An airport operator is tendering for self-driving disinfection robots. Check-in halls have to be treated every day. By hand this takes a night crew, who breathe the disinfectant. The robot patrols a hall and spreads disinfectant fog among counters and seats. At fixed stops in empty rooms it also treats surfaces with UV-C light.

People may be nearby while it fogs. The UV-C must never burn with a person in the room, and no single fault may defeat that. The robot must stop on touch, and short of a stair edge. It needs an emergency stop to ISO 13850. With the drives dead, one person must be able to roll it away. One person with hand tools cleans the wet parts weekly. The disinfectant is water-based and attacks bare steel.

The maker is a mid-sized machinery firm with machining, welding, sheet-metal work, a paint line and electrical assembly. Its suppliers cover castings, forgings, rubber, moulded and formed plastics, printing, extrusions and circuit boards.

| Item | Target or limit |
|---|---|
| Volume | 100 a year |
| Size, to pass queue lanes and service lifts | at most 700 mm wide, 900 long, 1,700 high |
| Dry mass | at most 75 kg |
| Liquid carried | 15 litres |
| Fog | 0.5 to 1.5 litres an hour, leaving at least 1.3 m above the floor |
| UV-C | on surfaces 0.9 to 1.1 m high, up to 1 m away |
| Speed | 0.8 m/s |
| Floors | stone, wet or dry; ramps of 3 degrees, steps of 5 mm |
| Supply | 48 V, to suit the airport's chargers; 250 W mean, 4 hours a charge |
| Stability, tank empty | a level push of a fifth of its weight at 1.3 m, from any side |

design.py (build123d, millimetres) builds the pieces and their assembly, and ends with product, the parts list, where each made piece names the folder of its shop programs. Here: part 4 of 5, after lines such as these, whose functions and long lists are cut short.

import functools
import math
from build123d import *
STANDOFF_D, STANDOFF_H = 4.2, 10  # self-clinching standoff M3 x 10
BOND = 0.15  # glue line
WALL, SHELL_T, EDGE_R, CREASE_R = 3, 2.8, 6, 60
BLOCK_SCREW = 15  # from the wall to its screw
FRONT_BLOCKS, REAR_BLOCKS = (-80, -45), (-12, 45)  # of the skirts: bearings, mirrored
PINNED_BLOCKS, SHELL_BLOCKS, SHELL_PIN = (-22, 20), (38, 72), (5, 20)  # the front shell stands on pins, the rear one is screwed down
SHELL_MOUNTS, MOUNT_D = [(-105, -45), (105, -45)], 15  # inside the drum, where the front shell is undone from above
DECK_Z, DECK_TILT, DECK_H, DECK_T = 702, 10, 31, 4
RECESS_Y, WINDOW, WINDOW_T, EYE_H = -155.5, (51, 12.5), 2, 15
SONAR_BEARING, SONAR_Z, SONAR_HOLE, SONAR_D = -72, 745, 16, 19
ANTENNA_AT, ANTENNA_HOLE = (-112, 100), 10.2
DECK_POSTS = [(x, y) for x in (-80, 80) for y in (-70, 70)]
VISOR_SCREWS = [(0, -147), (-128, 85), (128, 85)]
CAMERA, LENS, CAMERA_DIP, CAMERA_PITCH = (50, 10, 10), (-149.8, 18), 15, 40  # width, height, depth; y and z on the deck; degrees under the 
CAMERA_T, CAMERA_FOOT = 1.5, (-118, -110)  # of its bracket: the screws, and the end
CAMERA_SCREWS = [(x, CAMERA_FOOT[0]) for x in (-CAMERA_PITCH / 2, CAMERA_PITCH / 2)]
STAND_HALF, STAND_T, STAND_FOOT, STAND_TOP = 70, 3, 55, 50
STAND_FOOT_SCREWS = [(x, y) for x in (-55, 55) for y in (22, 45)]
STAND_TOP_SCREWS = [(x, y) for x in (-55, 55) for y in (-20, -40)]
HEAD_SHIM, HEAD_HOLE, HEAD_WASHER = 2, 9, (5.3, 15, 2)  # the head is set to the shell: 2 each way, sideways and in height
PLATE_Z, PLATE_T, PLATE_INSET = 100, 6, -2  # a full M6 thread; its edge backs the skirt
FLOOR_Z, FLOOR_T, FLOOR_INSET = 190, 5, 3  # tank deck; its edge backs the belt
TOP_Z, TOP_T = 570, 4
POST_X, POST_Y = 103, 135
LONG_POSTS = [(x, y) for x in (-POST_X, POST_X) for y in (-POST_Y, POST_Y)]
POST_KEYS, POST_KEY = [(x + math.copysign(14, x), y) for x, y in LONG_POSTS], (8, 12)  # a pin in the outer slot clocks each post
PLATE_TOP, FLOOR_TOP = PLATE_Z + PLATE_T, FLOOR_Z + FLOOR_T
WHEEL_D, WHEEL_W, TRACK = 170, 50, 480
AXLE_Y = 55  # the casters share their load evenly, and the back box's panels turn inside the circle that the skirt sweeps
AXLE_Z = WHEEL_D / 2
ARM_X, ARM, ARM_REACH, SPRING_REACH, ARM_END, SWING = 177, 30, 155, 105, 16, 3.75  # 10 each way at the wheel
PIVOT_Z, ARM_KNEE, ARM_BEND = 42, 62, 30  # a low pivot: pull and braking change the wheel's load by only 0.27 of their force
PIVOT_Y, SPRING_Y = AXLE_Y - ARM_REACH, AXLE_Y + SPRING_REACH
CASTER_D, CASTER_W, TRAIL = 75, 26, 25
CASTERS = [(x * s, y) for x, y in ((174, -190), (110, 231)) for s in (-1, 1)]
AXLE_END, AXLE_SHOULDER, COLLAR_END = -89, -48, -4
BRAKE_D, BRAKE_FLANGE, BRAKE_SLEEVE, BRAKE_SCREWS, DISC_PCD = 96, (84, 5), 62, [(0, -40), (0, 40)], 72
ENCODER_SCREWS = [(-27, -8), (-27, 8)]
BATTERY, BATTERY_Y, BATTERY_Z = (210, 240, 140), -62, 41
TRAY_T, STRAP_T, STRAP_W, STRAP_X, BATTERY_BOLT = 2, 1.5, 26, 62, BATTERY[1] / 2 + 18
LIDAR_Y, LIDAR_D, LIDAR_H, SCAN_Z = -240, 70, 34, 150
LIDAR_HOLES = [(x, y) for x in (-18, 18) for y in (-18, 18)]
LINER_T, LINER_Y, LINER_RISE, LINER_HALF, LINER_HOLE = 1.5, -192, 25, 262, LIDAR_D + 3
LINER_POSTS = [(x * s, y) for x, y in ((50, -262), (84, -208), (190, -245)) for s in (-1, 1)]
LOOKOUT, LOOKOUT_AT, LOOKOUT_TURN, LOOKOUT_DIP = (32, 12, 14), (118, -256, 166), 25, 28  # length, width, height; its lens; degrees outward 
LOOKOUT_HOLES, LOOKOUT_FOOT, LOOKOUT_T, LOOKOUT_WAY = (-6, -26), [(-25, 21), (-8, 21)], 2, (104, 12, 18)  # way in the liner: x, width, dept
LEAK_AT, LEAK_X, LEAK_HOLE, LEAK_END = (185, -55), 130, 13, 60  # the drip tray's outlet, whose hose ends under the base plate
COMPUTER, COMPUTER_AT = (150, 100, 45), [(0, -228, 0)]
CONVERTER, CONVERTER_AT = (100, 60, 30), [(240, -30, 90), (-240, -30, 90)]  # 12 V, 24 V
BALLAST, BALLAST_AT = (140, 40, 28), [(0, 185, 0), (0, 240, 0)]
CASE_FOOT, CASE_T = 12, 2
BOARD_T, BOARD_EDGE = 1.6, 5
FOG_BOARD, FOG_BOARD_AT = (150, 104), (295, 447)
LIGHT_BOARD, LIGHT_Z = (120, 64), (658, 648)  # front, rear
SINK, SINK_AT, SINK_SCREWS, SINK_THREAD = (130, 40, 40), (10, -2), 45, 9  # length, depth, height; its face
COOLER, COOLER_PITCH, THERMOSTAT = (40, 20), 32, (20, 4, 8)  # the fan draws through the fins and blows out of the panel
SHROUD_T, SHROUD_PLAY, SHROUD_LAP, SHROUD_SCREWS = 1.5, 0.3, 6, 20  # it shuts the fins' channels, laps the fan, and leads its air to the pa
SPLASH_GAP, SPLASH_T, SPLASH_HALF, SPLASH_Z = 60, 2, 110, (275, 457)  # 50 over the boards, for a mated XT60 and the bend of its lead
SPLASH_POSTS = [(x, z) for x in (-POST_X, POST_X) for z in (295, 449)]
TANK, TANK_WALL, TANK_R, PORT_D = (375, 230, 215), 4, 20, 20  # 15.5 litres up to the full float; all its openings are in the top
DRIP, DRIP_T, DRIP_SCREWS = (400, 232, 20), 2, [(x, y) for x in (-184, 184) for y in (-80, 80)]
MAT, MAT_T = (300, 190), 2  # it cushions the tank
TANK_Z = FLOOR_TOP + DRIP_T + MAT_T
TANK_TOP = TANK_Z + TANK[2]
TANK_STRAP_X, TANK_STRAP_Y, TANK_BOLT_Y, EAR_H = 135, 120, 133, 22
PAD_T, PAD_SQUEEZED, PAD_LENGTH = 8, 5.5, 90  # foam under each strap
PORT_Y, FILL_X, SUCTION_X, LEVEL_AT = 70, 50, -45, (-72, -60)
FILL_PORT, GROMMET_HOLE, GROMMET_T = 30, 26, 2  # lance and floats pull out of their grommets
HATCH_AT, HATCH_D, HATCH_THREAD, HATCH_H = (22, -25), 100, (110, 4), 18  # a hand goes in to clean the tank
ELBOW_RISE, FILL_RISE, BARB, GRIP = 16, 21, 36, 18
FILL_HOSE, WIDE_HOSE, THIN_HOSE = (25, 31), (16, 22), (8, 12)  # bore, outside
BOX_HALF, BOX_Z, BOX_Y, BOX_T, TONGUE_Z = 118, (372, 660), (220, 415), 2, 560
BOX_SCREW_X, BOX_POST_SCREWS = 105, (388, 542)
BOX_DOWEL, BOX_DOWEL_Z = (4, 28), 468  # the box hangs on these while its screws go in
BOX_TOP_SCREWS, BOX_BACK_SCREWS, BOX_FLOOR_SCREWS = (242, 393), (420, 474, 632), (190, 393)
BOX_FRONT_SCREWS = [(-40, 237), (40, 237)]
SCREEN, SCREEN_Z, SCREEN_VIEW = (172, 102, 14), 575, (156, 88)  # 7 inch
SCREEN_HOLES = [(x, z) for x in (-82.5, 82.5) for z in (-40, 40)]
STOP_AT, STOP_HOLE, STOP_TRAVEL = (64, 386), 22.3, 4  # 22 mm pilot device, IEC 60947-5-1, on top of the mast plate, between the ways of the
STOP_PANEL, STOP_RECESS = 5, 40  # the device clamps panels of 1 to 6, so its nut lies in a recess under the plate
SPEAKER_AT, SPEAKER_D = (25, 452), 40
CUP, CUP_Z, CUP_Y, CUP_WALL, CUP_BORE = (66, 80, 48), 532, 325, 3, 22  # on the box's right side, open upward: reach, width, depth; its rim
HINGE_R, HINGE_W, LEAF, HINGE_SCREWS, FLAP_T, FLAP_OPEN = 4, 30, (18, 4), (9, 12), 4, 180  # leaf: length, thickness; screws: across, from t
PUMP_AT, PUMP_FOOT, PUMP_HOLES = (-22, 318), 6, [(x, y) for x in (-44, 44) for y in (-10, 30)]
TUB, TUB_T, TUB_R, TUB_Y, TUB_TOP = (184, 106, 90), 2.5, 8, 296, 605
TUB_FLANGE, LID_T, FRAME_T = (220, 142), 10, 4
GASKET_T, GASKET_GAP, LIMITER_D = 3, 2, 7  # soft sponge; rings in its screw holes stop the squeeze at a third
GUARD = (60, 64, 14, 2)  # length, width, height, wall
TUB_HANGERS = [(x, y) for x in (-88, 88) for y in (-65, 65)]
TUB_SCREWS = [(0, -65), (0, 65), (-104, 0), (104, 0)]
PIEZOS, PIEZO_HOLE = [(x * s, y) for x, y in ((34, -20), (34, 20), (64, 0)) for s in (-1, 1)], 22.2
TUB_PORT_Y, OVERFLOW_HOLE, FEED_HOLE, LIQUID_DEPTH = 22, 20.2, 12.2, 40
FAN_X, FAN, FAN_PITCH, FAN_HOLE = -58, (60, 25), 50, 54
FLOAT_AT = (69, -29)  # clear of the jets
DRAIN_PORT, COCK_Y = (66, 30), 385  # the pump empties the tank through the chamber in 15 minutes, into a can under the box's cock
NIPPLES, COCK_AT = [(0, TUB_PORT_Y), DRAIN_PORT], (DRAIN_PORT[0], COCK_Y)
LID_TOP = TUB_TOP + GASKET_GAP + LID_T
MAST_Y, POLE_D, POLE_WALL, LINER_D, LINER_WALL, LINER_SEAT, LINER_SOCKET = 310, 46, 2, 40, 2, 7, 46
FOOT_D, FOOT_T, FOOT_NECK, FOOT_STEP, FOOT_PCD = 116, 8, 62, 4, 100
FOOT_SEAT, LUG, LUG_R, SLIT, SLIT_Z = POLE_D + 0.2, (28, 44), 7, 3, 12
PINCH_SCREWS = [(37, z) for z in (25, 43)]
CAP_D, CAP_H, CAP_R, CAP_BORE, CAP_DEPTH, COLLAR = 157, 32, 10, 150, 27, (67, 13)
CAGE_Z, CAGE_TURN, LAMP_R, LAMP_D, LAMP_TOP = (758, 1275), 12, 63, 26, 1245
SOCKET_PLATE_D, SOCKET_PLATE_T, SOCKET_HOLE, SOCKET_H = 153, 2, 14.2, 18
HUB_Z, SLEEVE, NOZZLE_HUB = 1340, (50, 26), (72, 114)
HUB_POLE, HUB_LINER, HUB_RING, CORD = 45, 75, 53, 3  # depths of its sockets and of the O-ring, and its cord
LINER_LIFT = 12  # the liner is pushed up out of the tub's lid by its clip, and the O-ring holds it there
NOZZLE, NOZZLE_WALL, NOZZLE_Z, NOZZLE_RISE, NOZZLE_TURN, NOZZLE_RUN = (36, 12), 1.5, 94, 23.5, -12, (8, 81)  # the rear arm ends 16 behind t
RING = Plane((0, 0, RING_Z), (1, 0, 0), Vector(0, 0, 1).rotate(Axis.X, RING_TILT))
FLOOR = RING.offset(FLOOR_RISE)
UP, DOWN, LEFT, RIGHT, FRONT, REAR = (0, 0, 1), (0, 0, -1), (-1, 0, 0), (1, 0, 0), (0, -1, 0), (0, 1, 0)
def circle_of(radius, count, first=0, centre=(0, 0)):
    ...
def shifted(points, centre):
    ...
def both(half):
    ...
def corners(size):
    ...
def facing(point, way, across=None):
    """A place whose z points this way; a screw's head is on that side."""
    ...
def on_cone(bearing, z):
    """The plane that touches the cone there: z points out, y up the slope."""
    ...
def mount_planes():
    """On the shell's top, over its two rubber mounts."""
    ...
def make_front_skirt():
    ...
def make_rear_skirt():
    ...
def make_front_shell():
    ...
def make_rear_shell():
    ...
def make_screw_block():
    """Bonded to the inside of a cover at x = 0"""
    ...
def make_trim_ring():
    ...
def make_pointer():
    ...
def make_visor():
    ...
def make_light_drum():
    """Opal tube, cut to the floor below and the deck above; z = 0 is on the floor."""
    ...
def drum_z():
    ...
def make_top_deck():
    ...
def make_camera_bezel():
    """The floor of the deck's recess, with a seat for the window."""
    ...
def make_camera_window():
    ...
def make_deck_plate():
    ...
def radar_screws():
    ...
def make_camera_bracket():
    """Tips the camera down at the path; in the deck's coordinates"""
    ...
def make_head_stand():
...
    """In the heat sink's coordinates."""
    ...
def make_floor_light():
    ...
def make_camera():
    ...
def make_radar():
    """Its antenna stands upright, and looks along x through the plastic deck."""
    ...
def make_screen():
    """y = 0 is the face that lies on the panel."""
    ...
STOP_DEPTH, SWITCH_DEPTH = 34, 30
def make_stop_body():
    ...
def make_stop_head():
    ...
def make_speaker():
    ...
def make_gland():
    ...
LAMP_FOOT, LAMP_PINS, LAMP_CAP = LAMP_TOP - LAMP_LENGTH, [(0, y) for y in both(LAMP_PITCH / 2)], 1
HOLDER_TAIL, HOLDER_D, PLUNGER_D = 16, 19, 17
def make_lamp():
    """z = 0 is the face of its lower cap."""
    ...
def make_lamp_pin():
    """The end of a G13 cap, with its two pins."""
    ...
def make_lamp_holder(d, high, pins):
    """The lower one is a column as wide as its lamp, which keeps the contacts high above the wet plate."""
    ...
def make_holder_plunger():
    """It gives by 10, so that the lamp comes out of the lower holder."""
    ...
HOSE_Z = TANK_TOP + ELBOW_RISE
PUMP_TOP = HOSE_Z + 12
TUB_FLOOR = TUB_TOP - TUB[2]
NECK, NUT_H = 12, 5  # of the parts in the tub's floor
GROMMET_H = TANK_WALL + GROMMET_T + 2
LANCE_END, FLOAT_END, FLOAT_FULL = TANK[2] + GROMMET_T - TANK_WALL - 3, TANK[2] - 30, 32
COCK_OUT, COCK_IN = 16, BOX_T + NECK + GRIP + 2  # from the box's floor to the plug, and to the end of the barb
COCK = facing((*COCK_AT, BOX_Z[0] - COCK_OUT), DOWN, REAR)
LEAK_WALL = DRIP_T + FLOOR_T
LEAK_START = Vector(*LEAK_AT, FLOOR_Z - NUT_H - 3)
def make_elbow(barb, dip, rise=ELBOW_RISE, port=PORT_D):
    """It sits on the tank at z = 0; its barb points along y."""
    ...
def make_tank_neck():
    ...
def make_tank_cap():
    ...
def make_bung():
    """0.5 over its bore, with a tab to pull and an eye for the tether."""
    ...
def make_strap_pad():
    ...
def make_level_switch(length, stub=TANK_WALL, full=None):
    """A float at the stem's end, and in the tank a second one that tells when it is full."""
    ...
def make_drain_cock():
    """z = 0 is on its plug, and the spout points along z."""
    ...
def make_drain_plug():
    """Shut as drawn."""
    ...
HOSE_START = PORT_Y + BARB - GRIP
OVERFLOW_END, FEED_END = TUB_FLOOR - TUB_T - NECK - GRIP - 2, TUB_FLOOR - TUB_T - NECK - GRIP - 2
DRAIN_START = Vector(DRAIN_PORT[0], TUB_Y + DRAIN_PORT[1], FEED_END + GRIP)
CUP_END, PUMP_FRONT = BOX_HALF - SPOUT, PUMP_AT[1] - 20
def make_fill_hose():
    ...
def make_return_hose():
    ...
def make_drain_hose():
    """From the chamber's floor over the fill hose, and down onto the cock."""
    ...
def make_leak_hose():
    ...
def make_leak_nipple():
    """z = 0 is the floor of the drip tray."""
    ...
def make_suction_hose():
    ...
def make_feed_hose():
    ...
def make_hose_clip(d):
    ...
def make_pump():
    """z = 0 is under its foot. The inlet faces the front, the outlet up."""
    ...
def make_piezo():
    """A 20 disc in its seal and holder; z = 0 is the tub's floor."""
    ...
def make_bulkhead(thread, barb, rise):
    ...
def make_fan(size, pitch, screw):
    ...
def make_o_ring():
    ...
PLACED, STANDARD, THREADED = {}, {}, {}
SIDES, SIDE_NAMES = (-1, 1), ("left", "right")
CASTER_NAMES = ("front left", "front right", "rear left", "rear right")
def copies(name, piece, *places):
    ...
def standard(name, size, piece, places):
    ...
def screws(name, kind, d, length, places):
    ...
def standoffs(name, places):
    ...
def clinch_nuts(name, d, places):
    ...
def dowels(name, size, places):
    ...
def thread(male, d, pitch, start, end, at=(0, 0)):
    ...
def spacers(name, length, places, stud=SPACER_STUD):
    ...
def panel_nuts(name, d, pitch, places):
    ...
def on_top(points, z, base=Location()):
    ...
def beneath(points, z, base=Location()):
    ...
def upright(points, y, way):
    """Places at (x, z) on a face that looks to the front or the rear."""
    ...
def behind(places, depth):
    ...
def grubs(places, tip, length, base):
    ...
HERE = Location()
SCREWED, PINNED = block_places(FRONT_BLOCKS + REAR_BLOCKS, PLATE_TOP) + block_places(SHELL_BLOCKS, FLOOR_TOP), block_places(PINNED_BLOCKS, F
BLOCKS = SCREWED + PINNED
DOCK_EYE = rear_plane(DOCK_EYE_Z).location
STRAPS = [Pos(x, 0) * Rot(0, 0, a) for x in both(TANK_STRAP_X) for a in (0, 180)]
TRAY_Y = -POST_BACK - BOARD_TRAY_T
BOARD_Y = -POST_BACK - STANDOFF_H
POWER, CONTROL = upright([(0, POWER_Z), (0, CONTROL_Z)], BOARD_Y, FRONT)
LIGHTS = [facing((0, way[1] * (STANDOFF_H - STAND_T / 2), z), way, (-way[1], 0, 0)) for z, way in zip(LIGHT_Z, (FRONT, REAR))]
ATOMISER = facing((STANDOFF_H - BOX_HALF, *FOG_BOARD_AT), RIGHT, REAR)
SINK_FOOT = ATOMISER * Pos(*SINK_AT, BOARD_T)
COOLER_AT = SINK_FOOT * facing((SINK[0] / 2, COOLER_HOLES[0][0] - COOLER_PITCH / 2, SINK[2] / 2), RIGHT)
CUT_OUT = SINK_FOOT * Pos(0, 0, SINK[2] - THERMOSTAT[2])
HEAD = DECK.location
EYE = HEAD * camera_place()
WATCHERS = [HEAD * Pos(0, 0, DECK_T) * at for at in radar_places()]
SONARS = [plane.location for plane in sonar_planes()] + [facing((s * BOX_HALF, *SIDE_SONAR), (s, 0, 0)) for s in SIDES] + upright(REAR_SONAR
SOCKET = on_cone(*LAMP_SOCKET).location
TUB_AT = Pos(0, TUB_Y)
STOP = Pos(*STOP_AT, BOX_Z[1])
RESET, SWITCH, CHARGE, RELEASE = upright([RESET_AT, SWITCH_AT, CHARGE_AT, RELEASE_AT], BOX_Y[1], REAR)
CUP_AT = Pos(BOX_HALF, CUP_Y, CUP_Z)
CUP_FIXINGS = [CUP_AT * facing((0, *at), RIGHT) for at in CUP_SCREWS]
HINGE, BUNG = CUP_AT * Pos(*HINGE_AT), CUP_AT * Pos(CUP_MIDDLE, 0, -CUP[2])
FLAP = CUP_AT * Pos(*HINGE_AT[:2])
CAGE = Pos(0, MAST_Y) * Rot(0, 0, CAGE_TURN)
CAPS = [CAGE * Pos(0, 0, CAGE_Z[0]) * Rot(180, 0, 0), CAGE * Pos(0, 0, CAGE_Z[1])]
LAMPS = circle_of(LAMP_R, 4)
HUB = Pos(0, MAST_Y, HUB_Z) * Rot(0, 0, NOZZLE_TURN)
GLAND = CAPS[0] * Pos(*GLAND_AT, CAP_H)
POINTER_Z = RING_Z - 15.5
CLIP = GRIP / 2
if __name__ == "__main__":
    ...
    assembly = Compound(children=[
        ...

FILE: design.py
        *copies("Slot liner", make_slot_liner(), Pos(0, 0, PLATE_TOP + LINER_RISE)),  # Slot liner
        *screws("Liner screw", "ISO7380", 4, 8, on_top(LINER_POSTS, PLATE_TOP + LINER_RISE + LINER_T)),  # Liner screw

        *copies("Front skirt", make_front_skirt(), HERE),  # Front skirt
        *copies("Rear skirt", make_rear_skirt(), HERE),  # Rear skirt
        *copies("Front shell", make_front_shell(), HERE),  # Front shell
        *copies("Rear shell", make_rear_shell(), HERE),  # Rear shell
        *copies("Screw block", make_screw_block(), *BLOCKS),  # Screw block
        *standard("Block insert", "INSERT M4x8", make_ring(4, 5, -8, 0), [p for at in SCREWED for p in beneath([(-BLOCK_SCREW, 0)], 0, at)]),  # Block insert
        *dowels("Shell pin", SHELL_PIN, [at * Pos(-BLOCK_SCREW, 0, SHELL_PIN[1] - FLOOR_T) * Rot(180, 0, 0) for at in PINNED]),  # Shell pin
        *screws("Skirt screw", "ISO4762", 4, 12, beneath(block_screws(FRONT_BLOCKS + REAR_BLOCKS, PLATE_TOP), PLATE_Z)),  # Skirt screw
        *screws("Shell screw", "ISO4762", 4, 12, beneath(block_screws(SHELL_BLOCKS, FLOOR_TOP), FLOOR_Z)),  # Shell screw
        *copies("Shell mount", make_shell_mount(), *on_top(SHELL_MOUNTS, TOP_Z + TOP_T)),  # Shell mount

        *screws("Shell top screw", "ISO7380", 4, 8, [plane.location for plane in mount_planes()]),  # Shell top screw
        *copies("Bumper", make_bumper(), HERE),  # Bumper
        *copies("Rear bumper", make_rear_bumper(), HERE),  # Rear bumper
        *copies("Floor light", make_floor_light(), HERE),  # Floor light
        *copies("Front belt", make_belt(FRONT), HERE),  # Front belt
        *copies("Rear belt", make_belt(REAR), HERE),  # Rear belt
        *copies("Dock sensor", make_barrel(12, 20, 16, 3), DOCK_EYE),  # Dock sensor
        *panel_nuts("Dock sensor nut", 12, 1, behind([DOCK_EYE], WALL + 0.1)),  # Dock sensor nut
        *copies("Pointer", make_pointer(), on_cone(-90, POINTER_Z).offset(0.05).location),  # Pointer
        *copies("Lamp socket", make_barrel(19, 20, 25, 5), SOCKET),  # Lamp socket
        *copies("Lamp plug", make_lamp_plug(), SOCKET * Pos(0, 0, 5)),  # Lamp plug

        *copies("Tank deck", make_tank_deck(), Pos(0, 0, FLOOR_Z)),  # Tank deck
        *copies("Long post", make_long_post(), *on_top(LONG_POSTS, FLOOR_TOP)),  # Long post
        *dowels("Post key", POST_KEY, beneath(POST_KEYS, FLOOR_Z + POST_KEY[1])),  # Post key
        *dowels("Box dowel", BOX_DOWEL, upright([(x, BOX_DOWEL_Z) for x in both(POST_X)], POST_Y - 6, REAR)),  # Box dowel
        *copies("Drip tray", make_drip_tray(), Pos(0, 0, FLOOR_TOP)),  # Drip tray
        *screws("Drip tray screw", "ISO7380", 4, 8, on_top(DRIP_SCREWS, FLOOR_TOP + DRIP_T)),  # Drip tray screw
        *copies("Leak nipple", make_leak_nipple(), Pos(*LEAK_AT, FLOOR_TOP + DRIP_T)),  # Leak nipple
        *panel_nuts("Leak nut", 12, 1.5, beneath([LEAK_AT], FLOOR_Z)),  # Leak nut
        *copies("Leak hose", make_leak_hose(), Pos(LEAK_START)),  # Leak hose
        *copies("Tank mat", make_tank_mat(), Pos(0, 0, TANK_Z - MAT_T)),  # Tank mat
        *copies("Tank", make_tank(), Pos(0, 0, TANK_Z)),  # Tank
        *copies("Tank neck", make_tank_neck(), Pos(*HATCH_AT, TANK_TOP)),  # Tank neck
        *copies("Tank cap", make_tank_cap(), Pos(*HATCH_AT, TANK_TOP)),  # Tank cap
        *copies("Fill elbow", make_elbow(FILL_HOSE[0], 0, FILL_RISE, FILL_PORT), Pos(*TANK_PORTS[0], TANK_TOP)),  # Fill elbow
        *copies("Tank elbow", make_elbow(WIDE_HOSE[0], 0), Pos(*TANK_PORTS[1], TANK_TOP)),  # Tank elbow
        *copies("Tank grommet", make_flanged(PORT_D - 0.8, GROMMET_HOLE, GROMMET_H, GROMMET_HOLE + 6, GROMMET_T), *on_top(TANK_PORTS[2:], TANK_TOP)),  # Tank grommet
        *copies("Suction lance", make_elbow(THIN_HOSE[0], LANCE_END, ELBOW_RISE - GROMMET_T), Pos(*TANK_PORTS[2], TANK_TOP + GROMMET_T)),  # Suction lance
        *copies("Tank level switch", make_level_switch(FLOAT_END, GROMMET_H, FLOAT_FULL), Pos(*LEVEL_AT, TANK_TOP + GROMMET_T)),  # Tank level switch
        *copies("Strap pad", make_strap_pad(), *[at * Pos(0, TANK[1] / 2 - TANK_R - PAD_LENGTH / 2, TANK_TOP) for at in STRAPS], *on_top([(x, BATTERY_Y) for x in both(STRAP_X)], BATTERY_Z + BATTERY[2])),  # Strap pad
        *copies("Tank strap", make_tank_strap(), *[Pos(0, 0, FLOOR_TOP) * at for at in STRAPS]),  # Tank strap
        *screws("Strap screw", "ISO4762", 5, 8, on_top(tank_screws(), FLOOR_TOP + STRAP_T)),  # Strap screw
        *screws("Strap bolt", "ISO4762", 5, 12, upright([(x, EAR_HOLE_Z) for x in both(TANK_STRAP_X)], -STRAP_T, FRONT)),  # Strap bolt
        *standard("Strap nut", "ISO7040 M5", make_lock_nut(5), upright([(x, EAR_HOLE_Z) for x in both(TANK_STRAP_X)], STRAP_T, REAR)),  # Strap nut
        *copies("Computer", make_case(COMPUTER, 7), Pos(*COMPUTER_AT[0][:2], FLOOR_TOP)),  # Computer
        *copies("Service converter", make_case(CONVERTER, 4), Pos(*CONVERTER_AT[0][:2], FLOOR_TOP) * Rot(0, 0, 90)),  # Service converter
        *copies("Lamp converter", make_case(CONVERTER, 4), Pos(*CONVERTER_AT[1][:2], FLOOR_TOP) * Rot(0, 0, 90)),  # Lamp converter
        *copies("Ballast", make_case(BALLAST, 0), *[Pos(x, y, FLOOR_TOP) for x, y, _ in BALLAST_AT]),  # Ballast
        *screws("Case screw", "ISO4762", 4, 8, on_top(deck_case_screws(), FLOOR_TOP + CASE_T)),  # Case screw

        *copies("Slot nut", make_slot_nut(6), *upright(tray_screws(), -POST_BACK, FRONT), *upright([(x, z) for x in both(POST_X) for z in BOX_POST_SCREWS], POST_BACK, REAR)),  # Slot nut
        *copies("Small slot nut", make_slot_nut(4), *upright(SPLASH_POSTS, -POST_BACK, FRONT)),  # Small slot nut
        *copies("Board tray", make_board_tray(), facing((0, -POST_BACK, 0), FRONT, RIGHT)),  # Board tray
        *standoffs("Tray standoff", upright(tray_standoffs(), -POST_BACK, FRONT)),  # Tray standoff
        *copies("Power board", make_power_board(), POWER),  # Power board
        *copies("Control board", make_control_board(), CONTROL),  # Control board
        *screws("Board screw", "ISO4762", 3, 6, upright(tray_standoffs(), BOARD_Y - BOARD_T, FRONT)),  # Board screw
        *screws("Tray screw", "ISO4762", 6, 10, upright(tray_screws(), TRAY_Y, FRONT)),  # Tray screw
        *spacers("Splash spacer", SPLASH_GAP, upright(SPLASH_POSTS, TRAY_Y, FRONT), 10),  # Splash spacer
        *copies("Splash cover", make_splash_cover(), facing((0, TRAY_Y - SPLASH_GAP, 0), FRONT, RIGHT)),  # Splash cover
        *screws("Splash screw", "ISO7380", 4, 8, upright(SPLASH_POSTS, TRAY_Y - SPLASH_GAP - SPLASH_T, FRONT)),  # Splash screw

        *copies("Top plate", make_top_plate(), Pos(0, 0, TOP_Z)),  # Top plate
        *copies("Head stand", make_head_stand(), Pos(0, 0, TOP_Z + TOP_T)),  # Head stand
        *standoffs("Light standoff", [p for at in LIGHTS for p in on_top(corners(LIGHT_BOARD), -STANDOFF_H, at)]),  # Light standoff
        *copies("Light board", make_light_board(), *LIGHTS),  # Light board
        *screws("Light board screw", "ISO4762", 3, 6, [p for at in LIGHTS for p in on_top(corners(LIGHT_BOARD), BOARD_T, at)]),  # Light board screw
        *clinch_nuts("Stand nut", 5, beneath(STAND_FOOT_SCREWS, TOP_Z) + beneath(STAND_TOP_SCREWS, -HEAD_SHIM - STAND_T, HEAD)),  # Stand nut
        *screws("Stand screw", "ISO4762", 5, 10, on_top(STAND_FOOT_SCREWS, TOP_Z + TOP_T + STAND_T)),  # Stand screw
        *copies("Head shim", make_ring(*HEAD_WASHER[:2], -HEAD_SHIM, 0), *on_top(STAND_TOP_SCREWS, 0, HEAD)),  # Head shim
        *copies("Head washer", make_ring(*HEAD_WASHER[:2], 0, HEAD_WASHER[2]), *on_top(STAND_TOP_SCREWS, DECK_T, HEAD)),  # Head washer
        *screws("Head screw", "ISO4762", 5, 16, on_top(STAND_TOP_SCREWS, DECK_T + HEAD_WASHER[2], HEAD)),  # Head screw
        *copies("Light drum", make_light_drum(), Pos(0, 0, drum_z())),  # Light drum
        *copies("Drum seal", make_drum_seal(), HERE),  # Drum seal
        *copies("Visor", make_visor(), FLOOR.location),  # Visor
        *copies("Ring tape", make_ring_tape(), RING.location),  # Ring tape
        *copies("Trim ring", make_trim_ring(), RING.location),  # Trim ring
        *copies("Deck plate", make_deck_plate(), HEAD),  # Deck plate
        *copies("Visor washer", make_ring(3.2, 8, 0, 1.5), *beneath(VISOR_SCREWS, -WALL, HEAD)),  # Visor washer
        *screws("Visor screw", "ISO4762", 3, 8, beneath(VISOR_SCREWS, -WALL - 1.5, HEAD)),  # Visor screw
        *copies("Camera bracket", make_camera_bracket(), HEAD),  # Camera bracket
        *screws("Camera bracket screw", "ISO4762", 3, 6, on_top(CAMERA_SCREWS, DECK_T + CAMERA_T, HEAD)),  # Camera bracket screw
        *copies("Camera", make_camera(), EYE),  # Camera
        *screws("Camera screw", "ISO7380", 3, 6, beneath([(x, 0) for x, _ in CAMERA_SCREWS], -CAMERA[2] - CAMERA_T, EYE)),  # Camera screw
        *copies("Presence radar", make_radar(), *WATCHERS),  # Presence radar
        *screws("Radar screw", "ISO4762", 3, 5, on_top(radar_screws(), DECK_T + 2, HEAD)),  # Radar screw
        *spacers("Deck spacer", DECK_H - WALL - DECK_T, on_top(DECK_POSTS, DECK_T, HEAD)),  # Deck spacer
        *copies("Top deck", make_top_deck(), HEAD),  # Top deck
        *screws("Deck screw", "ISO7380", 4, 10, on_top(DECK_POSTS, DECK_H, HEAD)),  # Deck screw
        *copies("Camera bezel", make_camera_bezel(), HEAD),  # Camera bezel
        *copies("Camera window", make_camera_window(), HEAD * facing((0, RECESS_Y + WINDOW_T, EYE_H), FRONT, RIGHT)),  # Camera window
        *copies("Sonar ring", make_flanged(13, SONAR_HOLE - BOND, 10, SONAR_D, 1.5), *SONARS),  # Sonar ring
        *copies("Sonar", make_barrel(13, 14, 12, 1.2), *SONARS),  # Sonar
        *copies("Antenna", make_barrel(10, 12, 22, 13), HEAD * Pos(*ANTENNA_AT, DECK_H)),  # Antenna
        *panel_nuts("Antenna nut", 10, 1, beneath([ANTENNA_AT], DECK_H - WALL, HEAD)),  # Antenna nut

        *copies("Left box side", make_left_box_side(), Pos(-BOX_HALF, 0, 0)),  # Left box side
        *copies("Right box side", make_right_box_side(), Pos(BOX_HALF, 0, 0)),  # Right box side
        *clinch_nuts("Flange nut", 4, [at for x in both(BOX_SCREW_X) for at in upright([(x, z) for z in BOX_BACK_SCREWS], BOX_Y[1] - 2 * BOX_T, FRONT) + on_top([(x, y) for y in BOX_FLOOR_SCREWS], BOX_IN[0] + BOX_T)]),  # Flange nut
        *clinch_nuts("Mast plate nut", 5, beneath(box_screws(BOX_TOP_SCREWS), BOX_IN[1] - BOX_T)),  # Mast plate nut
        *clinch_nuts("Box front nut", 4, beneath(BOX_FRONT_SCREWS, BOX_IN[1] - BOX_T)),  # Box front nut
        *copies("Box front", make_box_front(), HERE),  # Box front
        *copies("Box floor", make_box_floor(), Pos(0, 0, BOX_Z[0])),  # Box floor
        *copies("Box back", make_box_back(), Pos(0, BOX_Y[1], 0)),  # Box back
        *copies("Mast plate", make_mast_plate(), Pos(0, 0, BOX_IN[1])),  # Mast plate
        *screws("Box post screw", "ISO4762", 6, 10, upright([(x, z) for x in both(POST_X) for z in BOX_POST_SCREWS], POST_BACK + BOX_T, REAR)),  # Box post screw
        *screws("Mast plate screw", "ISO7380", 5, 16, on_top(box_screws(BOX_TOP_SCREWS), BOX_Z[1])),  # Mast plate screw
        *screws("Box front screw", "ISO7380", 4, 16, on_top(BOX_FRONT_SCREWS, BOX_Z[1])),  # Box front screw
        *screws("Box floor screw", "ISO7380", 4, 8, beneath(box_screws(BOX_FLOOR_SCREWS), BOX_Z[0])),  # Box floor screw
        *screws("Box back screw", "ISO7380", 4, 8, upright(box_screws(BOX_BACK_SCREWS), BOX_Y[1], REAR)),  # Box back screw
        *standoffs("Atomiser standoff", on_top(corners(FOG_BOARD), -STANDOFF_H, ATOMISER)),  # Atomiser standoff
        *copies("Atomiser board", make_atomiser_board(), ATOMISER),  # Atomiser board
        *copies("Heat sink", make_heat_sink(), SINK_FOOT),  # Heat sink
        *copies("Thermostat", make_thermostat(), CUT_OUT),  # Thermostat
        *screws("Sink screw", "ISO4762", 3, 8, beneath(shifted(SINK_HOLES, SINK_AT), 0, ATOMISER)),  # Sink screw
        *copies("Sink fan", make_fan(COOLER, COOLER_PITCH, 3), COOLER_AT),  # Sink fan
        *screws("Sink fan screw", "ISO7380", 3, 25, [SINK_FOOT * facing((SINK[0] / 2 + COOLER[1], *at), RIGHT) for at in COOLER_HOLES]),  # Sink fan screw
        *copies("Sink shroud", make_sink_shroud(), SINK_FOOT),  # Sink shroud
        *screws("Shroud screw", "ISO7380", 3, 8, on_top(SHROUD_HOLES, SINK[2] + SHROUD_PLAY + SHROUD_T, SINK_FOOT)),  # Shroud screw
        *copies("Shroud seal", make_shroud_seal(), SINK_FOOT),  # Shroud seal
        *screws("Atomiser screw", "ISO4762", 3, 6, on_top(corners(FOG_BOARD), BOARD_T, ATOMISER)),  # Atomiser screw
        *copies("Pump", make_pump(), Pos(*PUMP_AT, BOX_IN[0])),  # Pump
        *screws("Pump screw", "ISO7380", 4, 8, beneath(shifted(PUMP_HOLES, PUMP_AT), BOX_Z[0])),  # Pump screw

        *copies("Fog tub", make_fog_tub(), Pos(0, TUB_Y, TUB_TOP)),  # Fog tub
        *copies("Piezo head", make_piezo(), *on_top(PIEZOS, TUB_FLOOR, TUB_AT)),  # Piezo head
        *panel_nuts("Piezo nut", 22, 1, beneath(PIEZOS, TUB_FLOOR - TUB_T, TUB_AT)),  # Piezo nut
        *copies("Overflow pipe", make_bulkhead(20, WIDE_HOSE[0], LIQUID_DEPTH), Pos(0, TUB_Y - TUB_PORT_Y, TUB_FLOOR)),  # Overflow pipe
        *panel_nuts("Overflow nut", 20, 1.5, beneath([(0, -TUB_PORT_Y)], TUB_FLOOR - TUB_T, TUB_AT)),  # Overflow nut
        *copies("Feed nipple", make_bulkhead(12, THIN_HOSE[0], 3.5), Pos(0, TUB_Y + TUB_PORT_Y, TUB_FLOOR)),  # Feed nipple
        *copies("Drain nipple", make_bulkhead(12, THIN_HOSE[0], 3.5), TUB_AT * Pos(*DRAIN_PORT, TUB_FLOOR)),  # Drain nipple
        *panel_nuts("Feed nut", 12, 1.5, beneath(NIPPLES, TUB_FLOOR - TUB_T, TUB_AT)),  # Feed nut
        *copies("Tub frame", make_tub_frame(), Pos(0, TUB_Y, TUB_TOP - TUB_T - FRAME_T)),  # Tub frame
        *copies("Tub gasket", make_tub_gasket(), Pos(0, TUB_Y, TUB_TOP)),  # Tub gasket
        *copies("Tub lid", make_tub_lid(), Pos(0, TUB_Y, LID_TOP - LID_T)),  # Tub lid
        *copies("Gasket limiter", make_ring(4.3, LIMITER_D, 0, GASKET_GAP), *on_top(TUB_HANGERS + TUB_SCREWS, TUB_TOP, TUB_AT)),  # Gasket limiter
        *copies("Splash guard", make_splash_guard(), Pos(FAN_X, TUB_Y, LID_TOP - LID_T - GUARD[2]) * Rot(0, 0, 90)),  # Splash guard
        *copies("Liner seal", make_ring(LINER_D - 1.2, LINER_SOCKET, 0, LINER_SEAT), Pos(0, MAST_Y, LINER_Z[0])),  # Liner seal
        *screws("Lid screw", "ISO4762", 4, 20, on_top(TUB_SCREWS, LID_TOP, TUB_AT)),  # Lid screw
        *spacers("Tub hanger", BOX_IN[1] - LID_TOP, on_top(TUB_HANGERS, LID_TOP, TUB_AT), 20),  # Tub hanger
        *screws("Tub hanger screw", "ISO7380", 4, 16, on_top(TUB_HANGERS, BOX_Z[1], TUB_AT)),  # Tub hanger screw
        *copies("Fan", make_fan(FAN, FAN_PITCH, 4), Pos(FAN_X, TUB_Y, LID_TOP)),  # Fan
        *screws("Fan screw", "ISO7380", 4, 35, on_top(FAN_SCREWS, LID_TOP + FAN[1], TUB_AT)),  # Fan screw
        *copies("Tub level switch", make_level_switch(LID_TOP - TUB_FLOOR - 22), TUB_AT * Pos(*FLOAT_AT, LID_TOP)),  # Tub level switch
        *copies("Fill hose", make_fill_hose(), Pos(FILL_X, HOSE_START, FILL_Z)),  # Fill hose
        *copies("Return hose", make_return_hose(), Pos(0, HOSE_START, HOSE_Z)),  # Return hose
        *copies("Suction hose", make_suction_hose(), Pos(SUCTION_X, HOSE_START, HOSE_Z)),  # Suction hose
        *copies("Feed hose", make_feed_hose(), Pos(0, TUB_Y + TUB_PORT_Y, PUMP_TOP + 2)),  # Feed hose
        *copies("Drain hose", make_drain_hose(), Pos(DRAIN_START)),  # Drain hose
        *copies("Drain cock", make_drain_cock(), COCK),  # Drain cock
        *copies("Drain plug", make_drain_plug(), COCK),  # Drain plug
        *panel_nuts("Drain nut", 20, 1.5, on_top([COCK_AT], BOX_IN[0])),  # Drain nut
        *copies("Fill clip", make_hose_clip(FILL_HOSE[1]), facing((FILL_X, HOSE_START + CLIP, FILL_Z), REAR), facing((CUP_END + CLIP, CUP_Y, FILL_Z), RIGHT, DOWN)),  # Fill clip
        *copies("Wide clip", make_hose_clip(WIDE_HOSE[1]), facing((0, HOSE_START + CLIP, HOSE_Z), REAR), Pos(0, TUB_Y - TUB_PORT_Y, OVERFLOW_END + CLIP)),  # Wide clip
        *copies("Thin clip", make_hose_clip(THIN_HOSE[1]), *[facing((SUCTION_X, y, HOSE_Z), REAR) for y in (HOSE_START + CLIP, PUMP_FRONT - CLIP)], *[Pos(0, TUB_Y + TUB_PORT_Y, z) for z in (PUMP_TOP + CLIP, FEED_END + CLIP)], facing(DRAIN_START - (0, 0, CLIP), UP, REAR), COCK * Pos(0, 0, CLIP - COCK_OUT - COCK_IN), Pos(LEAK_START - (0, 0, CLIP))),  # Thin clip

        *copies("Screen", make_screen(), Pos(0, BOX_Y[1] - BOX_T, SCREEN_Z)),  # Screen
        *screws("Screen screw", "ISO7380", 3, 8, upright(shifted(SCREEN_HOLES, (0, SCREEN_Z)), BOX_Y[1], REAR)),  # Screen screw
        *copies("Stop body", make_stop_body(), STOP),  # Stop body
        *copies("Stop head", make_stop_head(), STOP),  # Stop head
        *panel_nuts("Stop nut", 22, 1, behind([STOP], STOP_PANEL)),  # Stop nut
        *copies("Reset button", make_barrel(19, SWITCH_DEPTH, 22, 3), RESET),  # Reset button
        *copies("Main switch", make_barrel(19, SWITCH_DEPTH, 24, 9), SWITCH),  # Main switch
        *copies("Charge socket", make_barrel(19, SWITCH_DEPTH, 25, 7), CHARGE),  # Charge socket
        *copies("Brake release button", make_barrel(19, SWITCH_DEPTH, 22, 3), RELEASE),  # Brake release button
        *copies("Box edge", make_box_edge(), *[Pos(0, BOX_Y[1], z) for z in EDGE_ROWS]),  # Box edge
        *panel_nuts("Panel nut", 19, 1, behind([RESET, SWITCH, CHARGE, RELEASE], BOX_T) + behind([SOCKET], SHELL_T + 0.3)),  # Panel nut
        *copies("Speaker", make_speaker(), *upright([SPEAKER_AT], BOX_Y[1] - BOX_T, FRONT)),  # Speaker
        *copies("Intake filter", make_intake_filter(), Pos(0, BOX_Y[1] - BOX_T, 0)),  # Intake filter
        *copies("Fill cup", make_fill_cup(), CUP_AT),  # Fill cup
        *clinch_nuts("Cup nut", 4, behind(CUP_FIXINGS, BOX_T)),  # Cup nut
        *screws("Cup screw", "ISO7380", 4, 8, [at * Pos(0, 0, CUP_WALL) for at in CUP_FIXINGS]),  # Cup screw
        *copies("Fill flap", make_fill_flap(), FLAP),  # Fill flap
        *copies("Fixed leaf", make_hinge_leaf(-1), HINGE),  # Fixed leaf
        *copies("Moving leaf", make_hinge_leaf(1), HINGE),  # Moving leaf
        *screws("Hinge screw", "ISO7380", 3, 10, beneath(leaf_screws(-1), -CUP_WALL, FLAP)),  # Hinge screw
        *screws("Flap screw", "ISO7380", 3, 8, beneath(leaf_screws(1), 0, FLAP)),  # Flap screw
        *copies("Bung", make_bung(), BUNG),  # Bung

        *copies("Fog liner", make_fog_liner(), Pos(0, MAST_Y, LINER_Z[0])),  # Fog liner
        *copies("Liner clip", make_hose_clip(LINER_D), facing((0, MAST_Y, LID_TOP + LINER_LIFT), UP, REAR)),  # Liner clip
        *copies("Mast foot", make_mast_foot(), Pos(0, MAST_Y, BOX_Z[1])),  # Mast foot
        *screws("Foot screw", "ISO4762", 6, 16, on_top(foot_screws(), BOX_Z[1] + FOOT_T)),  # Foot screw
        *copies("Pole", make_pole(), Pos(0, MAST_Y, POLE_Z[0])),  # Pole
        *screws("Pinch screw", "ISO4762", 6, 25, [facing((-LUG[0] / 2, MAST_Y + y, BOX_Z[1] + z), LEFT) for y, z in PINCH_SCREWS]),  # Pinch screw
        *copies("Reflector", make_reflector(), CAGE * Pos(0, 0, CAGE_Z[0])),  # Reflector
        *copies("Socket plate", make_socket_plate(), *CAPS),  # Socket plate
        *copies("Wire bush", make_flanged(WIRE_HOLE - 2, WIRE_HOLE, SOCKET_PLATE_T + 1, WIRE_HOLE + 2, 1), *[p for at in CAPS for p in on_top(circle_of(WIRE_R, 4), SOCKET_PLATE_T, at)]),  # Wire bush
        *copies("Lower holder", make_lamp_holder(LAMP_D, LAMP_FOOT - CAGE_Z[0], True), *on_top(LAMPS, CAGE_Z[0], CAGE)),  # Lower holder

        *copies("Upper holder", make_lamp_holder(HOLDER_D, SOCKET_H, False), *beneath(LAMPS, CAGE_Z[1], CAGE)),  # Upper holder
        *copies("Holder plunger", make_holder_plunger(), *beneath(LAMPS, CAGE_Z[1], CAGE)),  # Holder plunger
        *panel_nuts("Holder nut", 14, 1, [p for at in CAPS for p in on_top(LAMPS, SOCKET_PLATE_T, at)]),  # Holder nut
        *copies("Lamp", make_lamp(), *on_top(LAMPS, LAMP_FOOT, CAGE)),  # Lamp
        *copies("Lower lamp pin", make_lamp_pin(), *beneath(LAMPS, LAMP_FOOT, CAGE)),  # Lower lamp pin
        *copies("Upper lamp pin", make_lamp_pin(), *on_top(LAMPS, LAMP_TOP, CAGE)),  # Upper lamp pin
        *spacers("Cap spacer", CAP_DEPTH - SOCKET_PLATE_T, [p for at in CAPS for p in on_top(CORE_PORTS, SOCKET_PLATE_T, at)], 10),  # Cap spacer
        *copies("Lower cap", make_lower_cap(), CAPS[0]),  # Lower cap
        *copies("Upper cap", make_upper_cap(), CAPS[1]),  # Upper cap
        *screws("Cap screw", "ISO7380", 4, 12, [p for at in CAPS for p in on_top(CORE_PORTS, CAP_H, at)]),  # Cap screw
        *standard("Gland", "GLAND M12", make_gland(), [GLAND]),  # Gland
        *screws("Collar set screw", "ISO4026", 5, 10, grubs(LOWER_GRUBS, POLE_D / 2, 10, CAPS[0]) + grubs(COLLAR_GRUBS, POLE_D / 2, 10, CAPS[1])),  # Collar set screw
        *copies("Nozzle hub", make_nozzle_hub(), HUB),  # Nozzle hub
        *standard("Hub O-ring", f"ORING {LINER_D}x{CORD}", make_o_ring(), [HUB * Pos(0, 0, HUB_RING)]),  # Hub O-ring
        *copies("Nozzle arm", make_nozzle_arm(), *[HUB * plane.offset(NOZZLE_RUN[0]).location for plane in nozzle_planes()]),  # Nozzle arm
        *standard("Hub insert", f"INSERT M5x{HUB_INSERT}", make_ring(5, 6, -HUB_INSERT, 0), grubs(HUB_GRUBS, NOZZLE_HUB[0] / 2 - HUB_INSERT - 0.5, HUB_INSERT, HUB)),  # Hub insert
        *screws("Hub set screw", "ISO4026", 5, 12, grubs(HUB_GRUBS, POLE_D / 2, 12, HUB)),  # Hub set screw
    ])

    def every(*names):
        return [f"{name}-{k + 1}" for name in names for k in range(len(PLACED[name]))]

    def share(k, parts, *names):
        """The k-th of so many equal shares of each name's copies."""
        return [copy for name in names for n in [len(PLACED[name]) // parts] for copy in every(name)[k * n:(k + 1) * n]]

    def made(material, finish, *names):
        return {name: {"folder": name.lower().replace(" ", "_"), "material": material, "finish": finish} for name in names}

    def bought(size, material, finish, grams, *threads, **more):
        return {"bought": size, "material": material, "finish": finish, "grams": grams, **({"threads": list(threads)} if threads else {}), **more}

    def tapped(d, pitch, points, start, end):
        return [thread(False, d, pitch, start, end, at) for at in points]

    def joined(how, firsts, seconds):
        return [[a, b, how] for a, b in zip(firsts, seconds * len(firsts) if len(seconds) == 1 else seconds)]

    def put(names, way=UP, travel=300):
        return {"put": every(names) if isinstance(names, str) else names, "from": [round(v, 4) for v in Vector(way)], "travel": travel}

    def z_of(copy):
        name, _, number = copy.rpartition("-")
        return tuple(round(v, 4) for v in Plane(PLACED[name][int(number) - 1]).z_dir)

    def drive(names, travel=60, sense=1):
        """Steps that bring copies in along their own z, as screws come."""
        names = every(names) if isinstance(names, str) else names
        return [put([n for n in names if z_of(n) == way], Vector(way) * sense, travel) for way in dict.fromkeys(map(z_of, names))]

    def group(name, first, steps, way, travel=400, **more):
        return [{"group": name, "steps": [{"put": first}, *steps]}, {**put(["@" + name], way, travel), **more}]

    def threaded(*names):
        return [{"put": every(name), "in_place": "threaded"} for name in names]

    WHITE, GLOSS, BLACK, GREY = "white paint", "#f1f1f3 paint", "black plastic", "dark grey paint"
    STAINLESS = {"material": "stainless steel 304", "finish": "stainless steel"}
    HUB_MOTOR = "frameless outer-rotor servo motor 130 x 22, 48 V 150 W, 5 Nm rated, 12 Nm peak, with Hall sensors"
    ENCODER, LIDAR = "magnetic ring encoder, 1024 lines", "lidar on its own brushless motor, time of flight, 25 m, 10 Hz, Ethernet, 12 V 3 W"
    CASTER, CONTACT = "swivel castor 75, double ball race, polyurethane tread", "sprung charging contact 20 A in an insulating body"
    UV_LAMP, DRAIN_COCK = "UV-C lamp G25T8, G13 caps, 25 W", "PE bulkhead drain cock DN10, barb 8"
    BRAKE, TORQUE_HINGE = "spring-applied brake 5 Nm, 48 V, 5 W held, with release screws", "torque hinge 30 x 36, 0.25 Nm"
    SPRUNG_HOLDER = "sprung lamp holder G13, shunted, IP67"
    STOP_BUTTON, SONAR = "emergency stop button 22 mm, head 40, two normally closed contacts", "ultrasonic sensor 40 kHz, 3 m, CAN, in a copper ring"
    WIDE, THIN = "spiral-reinforced TPE hose 16 x 22", "TPE hose 8 x 12"

    pieces = {
        **made("ABS", GLOSS, "Front skirt", "Rear skirt", "Front shell", "Rear shell", "Top deck"),
        **made("ABS", "#c4808e paint", "Trim ring"),
        **made("ABS", "white plastic", "Screw block", "Drip tray"),
        **made("resin", "#a8505e paint", "Pointer"),
        **made("resin", "#d4d4d8 paint", "Camera bezel"),
        **made("PA12", WHITE, "Nozzle hub", "Fill cup", "Fill flap"),
        **made("PA12", "white plastic", "Sink shroud"),
        **made("PC", "clear", "Visor", "Splash cover"),
        **made("acrylic", "#fff0f8 plastic", "Light drum"),
        **made("acrylic", BLACK, "Camera window"),
        **made("PVC", "white plastic", "Nozzle arm"),
        **made("PVC", "grey plastic", "Fog liner", "Fog tub", "Tub lid", "Splash guard"),
        **made("HDPE", "#e8e6dc plastic", "Tank"),
        **made("rubber EPDM", "black rubber", "Tank mat"),
        **made("foam", "black foam", "Tub gasket", "Intake filter"),  # the gasket is closed-cell EPDM sponge, ASTM D1056 2A2
        **made("mild steel S235", GREY, "Base plate", "Battery tray"),
        **made("mild steel S235", "zinc steel", "Bridge"),
        **made("steel DC01", "zinc steel", "Battery strap", "Board tray"),
        **made("steel DC01", WHITE, "Head stand"),
        **made("stainless steel 304", "stainless steel", "Tank strap"),
        **made("stainless steel 316", "stainless steel", "Tub frame"),
        **made("stainless steel 303", "stainless steel", "Pivot pin"),
        **made("steel C45", "blackened steel", "Axle"),
        **made("spring steel", "blackened steel", "Spring"),
        **made("aluminium 5052-H32", "black paint", "Slot liner", "Sensor bracket", "Camera bracket"),
        **made("aluminium 5052-H32", WHITE, "Deck plate", "Socket plate", "Left box side", "Right box side", "Box front", "Box floor", "Box back"),
        **made("aluminium 6061-T6", "aluminium", "Tank deck", "Top plate", "Arm", "Pivot block", "Wheel drum", "Wheel cover", "Tip stop"),
        **made("aluminium 6061-T6", WHITE, "Mast plate", "Mast foot", "Lower cap", "Upper cap"),
        **made("aluminium 6063-T6", "aluminium", "Short post", "Long post", "Reflector", "Heat sink"),
        **made("aluminium 6063-T6", WHITE, "Pole"),
        **made("FR4", "green plastic", "Power board", "Control board", "Atomiser board"),
        **made("FR4", "white plastic", "Light board"),
        **{name: {"bought": size, **(STAINLESS if size.startswith("ISO") else {})} for name, size in STANDARD.items()},
        **THREADED,
        "Liner screw": {"bought": STANDARD["Liner screw"], "finish": "blackened steel"},
        "Hub O-ring": {"bought": STANDARD["Hub O-ring"], "material": "rubber EPDM"},
        "Slot nut": bought("T-slot nut M6 with spring ball, slot 8", "mild steel S235", "zinc steel", 10, thread(False, 6, 1, -0.6, -8.4)),
        "Small slot nut": bought("T-slot nut M4 with spring ball, slot 8", "mild steel S235", "zinc steel", 11, thread(False, 4, 0.7, -0.6, -8.4)),
        "Cable bush": bought("snap bushing 30 for cables", "PA6", BLACK, 2),
        "Lead bush": bought("snap bushing 10 for cables", "PA6", BLACK, 0.2),
        "Potting": bought("silicone potting compound", "silicone", "black rubber", 2),
        "Wire bush": bought("snap bushing 7 for cables", "PA6", BLACK, 0.1),
        "Stator key": bought("parallel key DIN 6885 A 6 x 6 x 14", "steel C45", "steel", 4),
        "Stator": bought(HUB_MOTOR, "electrical steel M400-50A", "copper", 1150),
        "Magnet ring": bought(HUB_MOTOR, "mild steel S235", "steel", 480),
        "Encoder head": bought(ENCODER, "PBT-GF30", BLACK, 8, *tapped(3, 0.5, ENCODER_SCREWS, STATOR_WEB[0], STATOR_WEB[0] - 8)),
        "Encoder ring": bought(ENCODER, "PA6", "dark grey plastic", 14),
        "Shaft seal": bought("shaft seal 20 x 32 x 5", "rubber NBR", "black rubber", 4),
        "Bearing shim": bought("shim ring 20 x 26, from a set of 0.7 to 1.3", "spring steel", "steel", 1.5),
        "Brake body": bought(BRAKE, "mild steel S235", "blackened steel", 560, *tapped(5, 0.8, BRAKE_SCREWS, AXLE_SHOULDER, AXLE_SHOULDER + 12)),
        "Brake disc": bought(BRAKE, "mild steel S235", "steel", 150, *tapped(4, 0.7, DISC_SCREWS, -WHEEL_W / 2, DISC_BACK)),
        "Tyre": bought("polyurethane tyre ring 170 x 50 for bonding, non-marking", "TPU", "grey rubber", 340),
        "Pivot bush": bought("flanged polymer plain bush 12 x 14 x 12", "acetal (POM)", "dark grey plastic", 1),
        "Bump stop": bought("rubber buffer 20 x 55, M5", "rubber NR", "black rubber", 20, thread(False, 5, 0.8, 0, 6)),
        "Droop stop": bought("rubber buffer 20 x 11, M5", "rubber NR", "black rubber", 5, thread(False, 5, 0.8, 0, 6)),
        "Caster plate": bought(CASTER, "mild steel S235", "zinc steel", 190),
        "Caster fork": bought(CASTER, "mild steel S235", "zinc steel", 190),
        "Caster wheel": bought(CASTER, "PA6", "#b8bcc0 plastic", 130),
        "Battery": bought("lithium iron phosphate battery 48 V 24 Ah, with protection board, thermistor and charge gauge on CAN", "ABS", "#2f5f9e plastic", 10500),
        "Battery plug": bought("keyed latching battery plug, 2 x 40 A and 2 signals", "PA6-GF30", BLACK, 25),
        "Motor driver": bought("dual servo driver 48 V, 15 A each, CAN, with two torque-off inputs, a quick-stop input, two brake outputs, and a 48 V input that opens the brakes when it is unpowered", "aluminium 6063-T6", "black paint", 430),
        "Computer": bought("fanless computer 12 V 15 W with inertial unit, CAN, Wi-Fi and 4G", "aluminium 6063-T6", GREY, 900),
        "Service converter": bought("DC converter 48 V to 12 V 10 A", "aluminium A380", "aluminium", 320),
        "Lamp converter": bought("DC converter 48 V to 24 V 6 A with enable input", "aluminium A380", "aluminium", 320),
        "Ballast": bought("potted, isolated instant-start ballast 24 V DC for two UV lamps of 25 W, off with a lamp out", "aluminium 5052-H32", WHITE, 180),
        "Lidar base": bought(LIDAR, "PC-ABS", BLACK, 130, *tapped(3, 0.5, LIDAR_HOLES, 0, 7)),
        "Lidar head": bought(LIDAR, "PC-ABS", BLACK, 60),
        "Drop sensor": bought("infrared drop sensor M12, 12 V", "PBT-GF30", BLACK, 15, thread(True, 12, 1, 0, -PLATE_T - 3)),
        "Front drop sensor": bought("time-of-flight floor sensor, 2 m, 250 Hz, switching output, 12 V", "PC-ABS", BLACK, 12,
                                    *[{"male": False, "d": 3, "pitch": 0.5, "from": [x, LOOKOUT[1] / 2, 0], "to": [x, -LOOKOUT[1] / 2, 0]} for x in LOOKOUT_HOLES]),
        "Dock sensor": bought("infrared docking receiver M12, CAN, 12 V", "PBT-GF30", BLACK, 10, thread(True, 12, 1, 0, -15)),
        "Shell mount": bought("rubber mount 15 x 26, M4 stud and thread", "rubber NR", "black rubber", 9, thread(True, 4, 0.7, 0, -SPACER_STUD),
                              {"male": False, "d": 4, "pitch": 0.7, "from": list(MOUNT_TOP.origin), "to": list(MOUNT_TOP.offset(-SPACER_STUD).origin)}),
        "Head shim": bought("self-adhesive peel shim 5.3 x 15, set to 2", "aluminium 5052-H32", "aluminium", 1),
        "Head washer": bought("heavy washer DIN 7349, 5.3 x 15 x 2", "stainless steel 304", "stainless steel", 2.4),
        "Beacon": bought("blue LED lamp 12 V 1 W", "PC", "#5a78ff plastic", 12, thread(False, 5, 0.8, 0, 6)),
        "Contact body": bought(CONTACT, "PA6-GF30", BLACK, 10, thread(False, 5, 0.8, 0, 6)),
        "Contact shoe": bought(CONTACT, "copper", "copper", 13),
        "Front belt": bought("EPDM bumper profile 28 x 5, cut to length", "rubber EPDM", "black rubber", 210),
        "Rear belt": bought("EPDM bumper profile 28 x 5, cut to length", "rubber EPDM", "black rubber", 100),
        "Drum seal": bought("self-adhesive foam tape 3 x 2", "foam", "grey foam", 1),
        "Ring tape": bought("double-sided acrylic foam tape 6 x 0.6", "foam", "grey foam", 3),
        "Bumper": bought("safety switch edge 21 x 18, normally closed, 14 of travel", "rubber EPDM", "black rubber", 170),
        "Rear bumper": bought("safety switch edge 21 x 18, normally closed, 14 of travel", "rubber EPDM", "black rubber", 400),
        "Box edge": bought("self-adhesive safety switch edge 15 x 25, normally closed, 16 of travel", "rubber EPDM", "black rubber", 55),
        "Shroud seal": bought("self-adhesive foam tape 2 x 2", "foam", "grey foam", 0.2),
        "Floor light": bought("self-adhesive LED strip in polyurethane, white, 12 V 4 W", "TPU", "#eaf4ff plastic", 25),
        "Visor washer": bought("nylon washer 3.2 x 8 x 1.5", "PA6", "white plastic", 0.1),
        "Camera": bought("time-of-flight depth module, 60 degrees high, USB, 2 W", "aluminium 6063-T6", "black paint", 15, *tapped(3, 0.5, [(x, 0) for x, _ in CAMERA_SCREWS], -CAMERA[2], 6 - CAMERA[2])),
        "Presence radar": bought("presence radar 24 GHz, 120 degrees, 8 m, 12 V, with two contacts that open on a person or a fault", "ABS", BLACK, 12),
        "Sonar ring": bought(SONAR, "copper", "#f0a878 paint", 7),
        "Sonar": bought(SONAR, "ABS", "#cfcbd2 plastic", 4),
        "Antenna": bought("low dome antenna for Wi-Fi and 4G", "ASA", "white plastic", 18, thread(True, 10, 1, 0, -12)),
        "Screen": bought("touch screen 7 inch, 12 V 4 W", "glass", BLACK, 290, *[{"male": False, "d": 3, "pitch": 0.5, "from": [x, 0, z], "to": [x, -7, z]} for x, z in SCREEN_HOLES]),
        "Stop body": bought(STOP_BUTTON, "PA6", "yellow plastic", 35, thread(True, 22, 1, 0, -15)),
        "Stop head": bought(STOP_BUTTON, "PA6", "red plastic", 12),
        "Reset button": bought("push button 19 mm, two normally open contacts", "stainless steel 304", "stainless steel", 22, thread(True, 19, 1, 0, -15)),
        "Brake release button": bought("push button 19 mm, normally open, 48 V 1 A", "stainless steel 304", "yellow paint", 22, thread(True, 19, 1, 0, -15)),
        "Main switch": bought("key switch 19 mm, 1 A", "zinc", "chrome", 40, thread(True, 19, 1, 0, -15)),
        "Charge socket": bought("charging socket 19 mm with cap, 10 A", "PA6", BLACK, 20, thread(True, 19, 1, 0, -15)),
        "Lamp socket": bought("keyed circular connector 19 mm, 8 poles", "PA6", "white plastic", 14, thread(True, 19, 1, 0, -15)),
        "Lamp plug": bought("keyed circular connector 19 mm, 8 poles", "PA6", "white plastic", 18),
        "Speaker": bought("loudspeaker 40 mm, 8 ohm 2 W", "ABS", BLACK, 22),
        "Lamp": bought(UV_LAMP, "glass", "#e9e7ea plastic", 75),
        "Lower lamp pin": bought(UV_LAMP, "brass C260", "chrome", 2),
        "Upper lamp pin": bought(UV_LAMP, "brass C260", "chrome", 2),
        "Lower holder": bought("column lamp holder G13, shunted, IP67", "PBT-GF30", "#e9e7ea plastic", 25, thread(True, 14, 1, 0, -10)),
        "Upper holder": bought(SPRUNG_HOLDER, "PBT-GF30", "white plastic", 9, thread(True, 14, 1, 0, -10)),
        "Holder plunger": bought(SPRUNG_HOLDER, "PBT-GF30", "chrome", 4),
        "Strap pad": bought("self-adhesive EPDM foam strip 26 x 8", "foam", "black foam", 3),
        "Tank neck": bought("spin-weld neck 110", "HDPE", "white plastic", 50, thread(True, *HATCH_THREAD, HATCH_H, 3)),
        "Tank cap": bought("screw cap 110 with gasket and breather", "HDPE", "#3a78c2 plastic", 50, thread(False, *HATCH_THREAD, 5, HATCH_H)),
        "Tank grommet": bought("tank grommet 20 for a hole of 26", "rubber EPDM", "black rubber", 3),
        "Fill elbow": bought("spin-weld elbow, barb 25", "HDPE", "white plastic", 24),
        "Tank elbow": bought("spin-weld elbow, barb 16", "HDPE", "white plastic", 11),
        "Suction lance": bought("push-in suction lance with soft dip tube and strainer, barb 8", "HDPE", "white plastic", 28),
        "Tank level switch": bought("push-in float switch 185, with floats for low and full", "HDPE", "white plastic", 26),
        "Tub level switch": bought("float switch 80", "PVC", "white plastic", 14),
        "Drain cock": bought(DRAIN_COCK, "HDPE", "white plastic", 18, thread(True, 20, 1.5, -COCK_OUT, -COCK_OUT - BOX_T - NECK)),
        "Drain plug": bought(DRAIN_COCK, "HDPE", "red plastic", 5),
        "Pump": bought("reversible peristaltic pump 12 V 10 W, up to 1 litre a minute, on a damped foot", "PP", "dark grey plastic", 330, *tapped(4, 0.7, PUMP_HOLES, 0, PUMP_FOOT)),
        "Gasket limiter": bought("spacer ring 4.3 x 7 x 2", "stainless steel 316", "stainless steel", 0.5),
        "Liner seal": bought("push-fit seal ring for 40 pipe", "rubber EPDM", "black rubber", 4),
        "Fan": bought("fan 60 x 25, 12 V 3 W, IP68", "PBT-GF30", BLACK, 65),
        "Sink fan": bought("fan 40 x 20, 12 V 2 W, 6 litres a second", "PBT-GF30", BLACK, 30),
        "Thermostat": bought("bimetal thermostat, opens at 80 C", "PBT-GF30", "white plastic", 2),
        "Piezo head": bought("ultrasonic atomiser head 20 mm, 1.7 MHz, glass-faced, with seal", "PP", "white plastic", 12, thread(True, 22, 1, 0, -TUB_T - NECK)),
        "Overflow pipe": bought("bulkhead standpipe with seal, barb 16", "PP", "white plastic", 8, thread(True, 20, 1.5, 0, -TUB_T - NECK)),
        **{name: bought("bulkhead nipple with seal, barb 8", "PP", "white plastic", 3, thread(True, 12, 1.5, 0, -TUB_T - NECK)) for name in ("Feed nipple", "Drain nipple")},
        "Leak nipple": bought("flush bulkhead nipple with seal, barb 8", "PP", "white plastic", 3, thread(True, 12, 1.5, 0, -LEAK_WALL - NUT_H - 1)),
        "Leak hose": bought(THIN, "TPE", "#bcd8e8 plastic", 11, tube=THIN_HOSE[1]),
        "Fill hose": bought("spiral-reinforced TPE hose 25 x 31", "TPE", "#bcd8e8 plastic", 90, tube=FILL_HOSE[1]),
        "Fill clip": bought("open band hose clip 31", "stainless spring steel 301", "stainless steel", 6, flexible=True),
        "Return hose": bought(WIDE, "TPE", "#bcd8e8 plastic", 52, tube=WIDE_HOSE[1]),
        "Drain hose": bought(THIN, "TPE", "#bcd8e8 plastic", 10, tube=THIN_HOSE[1]),
        "Suction hose": bought(THIN, "TPE", "#bcd8e8 plastic", 16, tube=THIN_HOSE[1]),
        "Feed hose": bought(THIN, "TPE", "#bcd8e8 plastic", 5, tube=THIN_HOSE[1]),
        "Wide clip": bought("open band hose clip 22", "stainless spring steel 301", "stainless steel", 4, flexible=True),
        "Liner clip": bought("open band hose clip 40", "stainless spring steel 301", "stainless steel", 8, flexible=True),
        "Thin clip": bought("open band hose clip 12", "stainless spring steel 301", "stainless steel", 2, flexible=True),
        "Bung": bought("silicone bung 22 with pull tab and tether", "silicone", "#3a78c2 plastic", 7),
        **{name: bought(TORQUE_HINGE, "zinc", "chrome", 16, *tapped(3, 0.5, leaf_screws(way), FLAP_T - HINGE_AT[2], FLAP_T - HINGE_AT[2] + LEAF[1])) for name, way in (("Fixed leaf", -1), ("Moving leaf", 1))},
    }

    bodies, joints = {"frame": every("Base plate")}, []
    for k, (s, side) in enumerate(zip(SIDES, SIDE_NAMES)):
        bodies[f"{side} arm"] = share(k, 2, "Arm", "Pivot bush", "Axle", "Axle nut", "Axle set screw", "Stator key", "Lead bush", "Potting", "Stator", "Encoder head", "Encoder screw", "Bearing inner ring",
                                      "Bearing shim", "Brake body", "Brake screw")
        bodies[f"{side} wheel"] = share(k, 2, "Wheel drum", "Wheel cover", "Cover screw", "Magnet ring", "Tyre", "Bearing outer ring", "Shaft seal", "Encoder ring", "Brake disc", "Disc screw")
        joints += [{"name": f"{side} suspension", "type": "hinge", "on": "frame", "moves": f"{side} arm", "at": [s * ARM_X, PIVOT_Y, PIVOT_Z], "axis": RIGHT, "range": both(SWING)},
                   {"name": f"{side} drive", "type": "hinge", "on": f"{side} arm", "moves": f"{side} wheel", "at": [s * TRACK / 2, AXLE_Y, AXLE_Z], "axis": RIGHT}]
    for k, ((x, y), name) in enumerate(zip(CASTERS, CASTER_NAMES)):
        bodies[f"{name} fork"], bodies[f"{name} roller"] = share(k, 4, "Caster fork"), share(k, 4, "Caster wheel")
        joints += [{"name": f"{name} swivel", "type": "hinge", "on": "frame", "moves": f"{name} fork", "at": [x, y, PLATE_Z - 12], "axis": UP},
                   {"name": f"{name} caster", "type": "hinge", "on": f"{name} fork", "moves": f"{name} roller", "at": [x, y - TRAIL, CASTER_D / 2], "axis": RIGHT}]
    bodies.update({"lidar rotor": every("Lidar head"), "flap": every("Fill flap", "Moving leaf", "Flap screw"), "stop button": every("Stop head"), "drain plug": every("Drain plug")})
    joints += [{"name": "lidar", "type": "hinge", "on": "frame", "moves": "lidar rotor", "at": [0, LIDAR_Y, PLATE_TOP + LIDAR_H], "axis": UP},
               {"name": "fill flap", "type": "hinge", "on": "frame", "moves": "flap", "at": list(HINGE.position), "axis": RIGHT, "range": [0, FLAP_OPEN], "holds_by": ["Moving leaf-1", "Fixed leaf-1"]},
               {"name": "emergency stop", "type": "slide", "on": "frame", "moves": "stop button", "at": list(STOP.position), "axis": DOWN, "range": [0, STOP_TRAVEL], "holds_by": ["Stop head-1", "Stop body-1"]},
               {"name": "drain", "type": "hinge", "on": "frame", "moves": "drain plug", "at": list(COCK.position), "axis": REAR, "range": [0, 90], "holds_by": ["Drain plug-1", "Drain cock-1"]}]

    blocks, bushes = every("Screw block"), every("Cable bush")
    skins = ["Front skirt-1"] * 2 * len(FRONT_BLOCKS) + ["Rear skirt-1"] * 2 * len(REAR_BLOCKS) + ["Rear shell-1"] * 2 * len(SHELL_BLOCKS) + ["Front shell-1"] * len(PINNED)
    hose_ends = ["Fill elbow-1", "Fill cup-1", "Tank elbow-1", "Overflow pipe-1", "Suction lance-1", "Pump-1", "Pump-1", "Feed nipple-1", "Drain nipple-1", "Drain cock-1", "Leak nipple-1"]
    hoses = [name for name in every("Fill hose", "Return hose", "Suction hose", "Feed hose", "Drain hose") for _ in range(2)] + every("Leak hose")
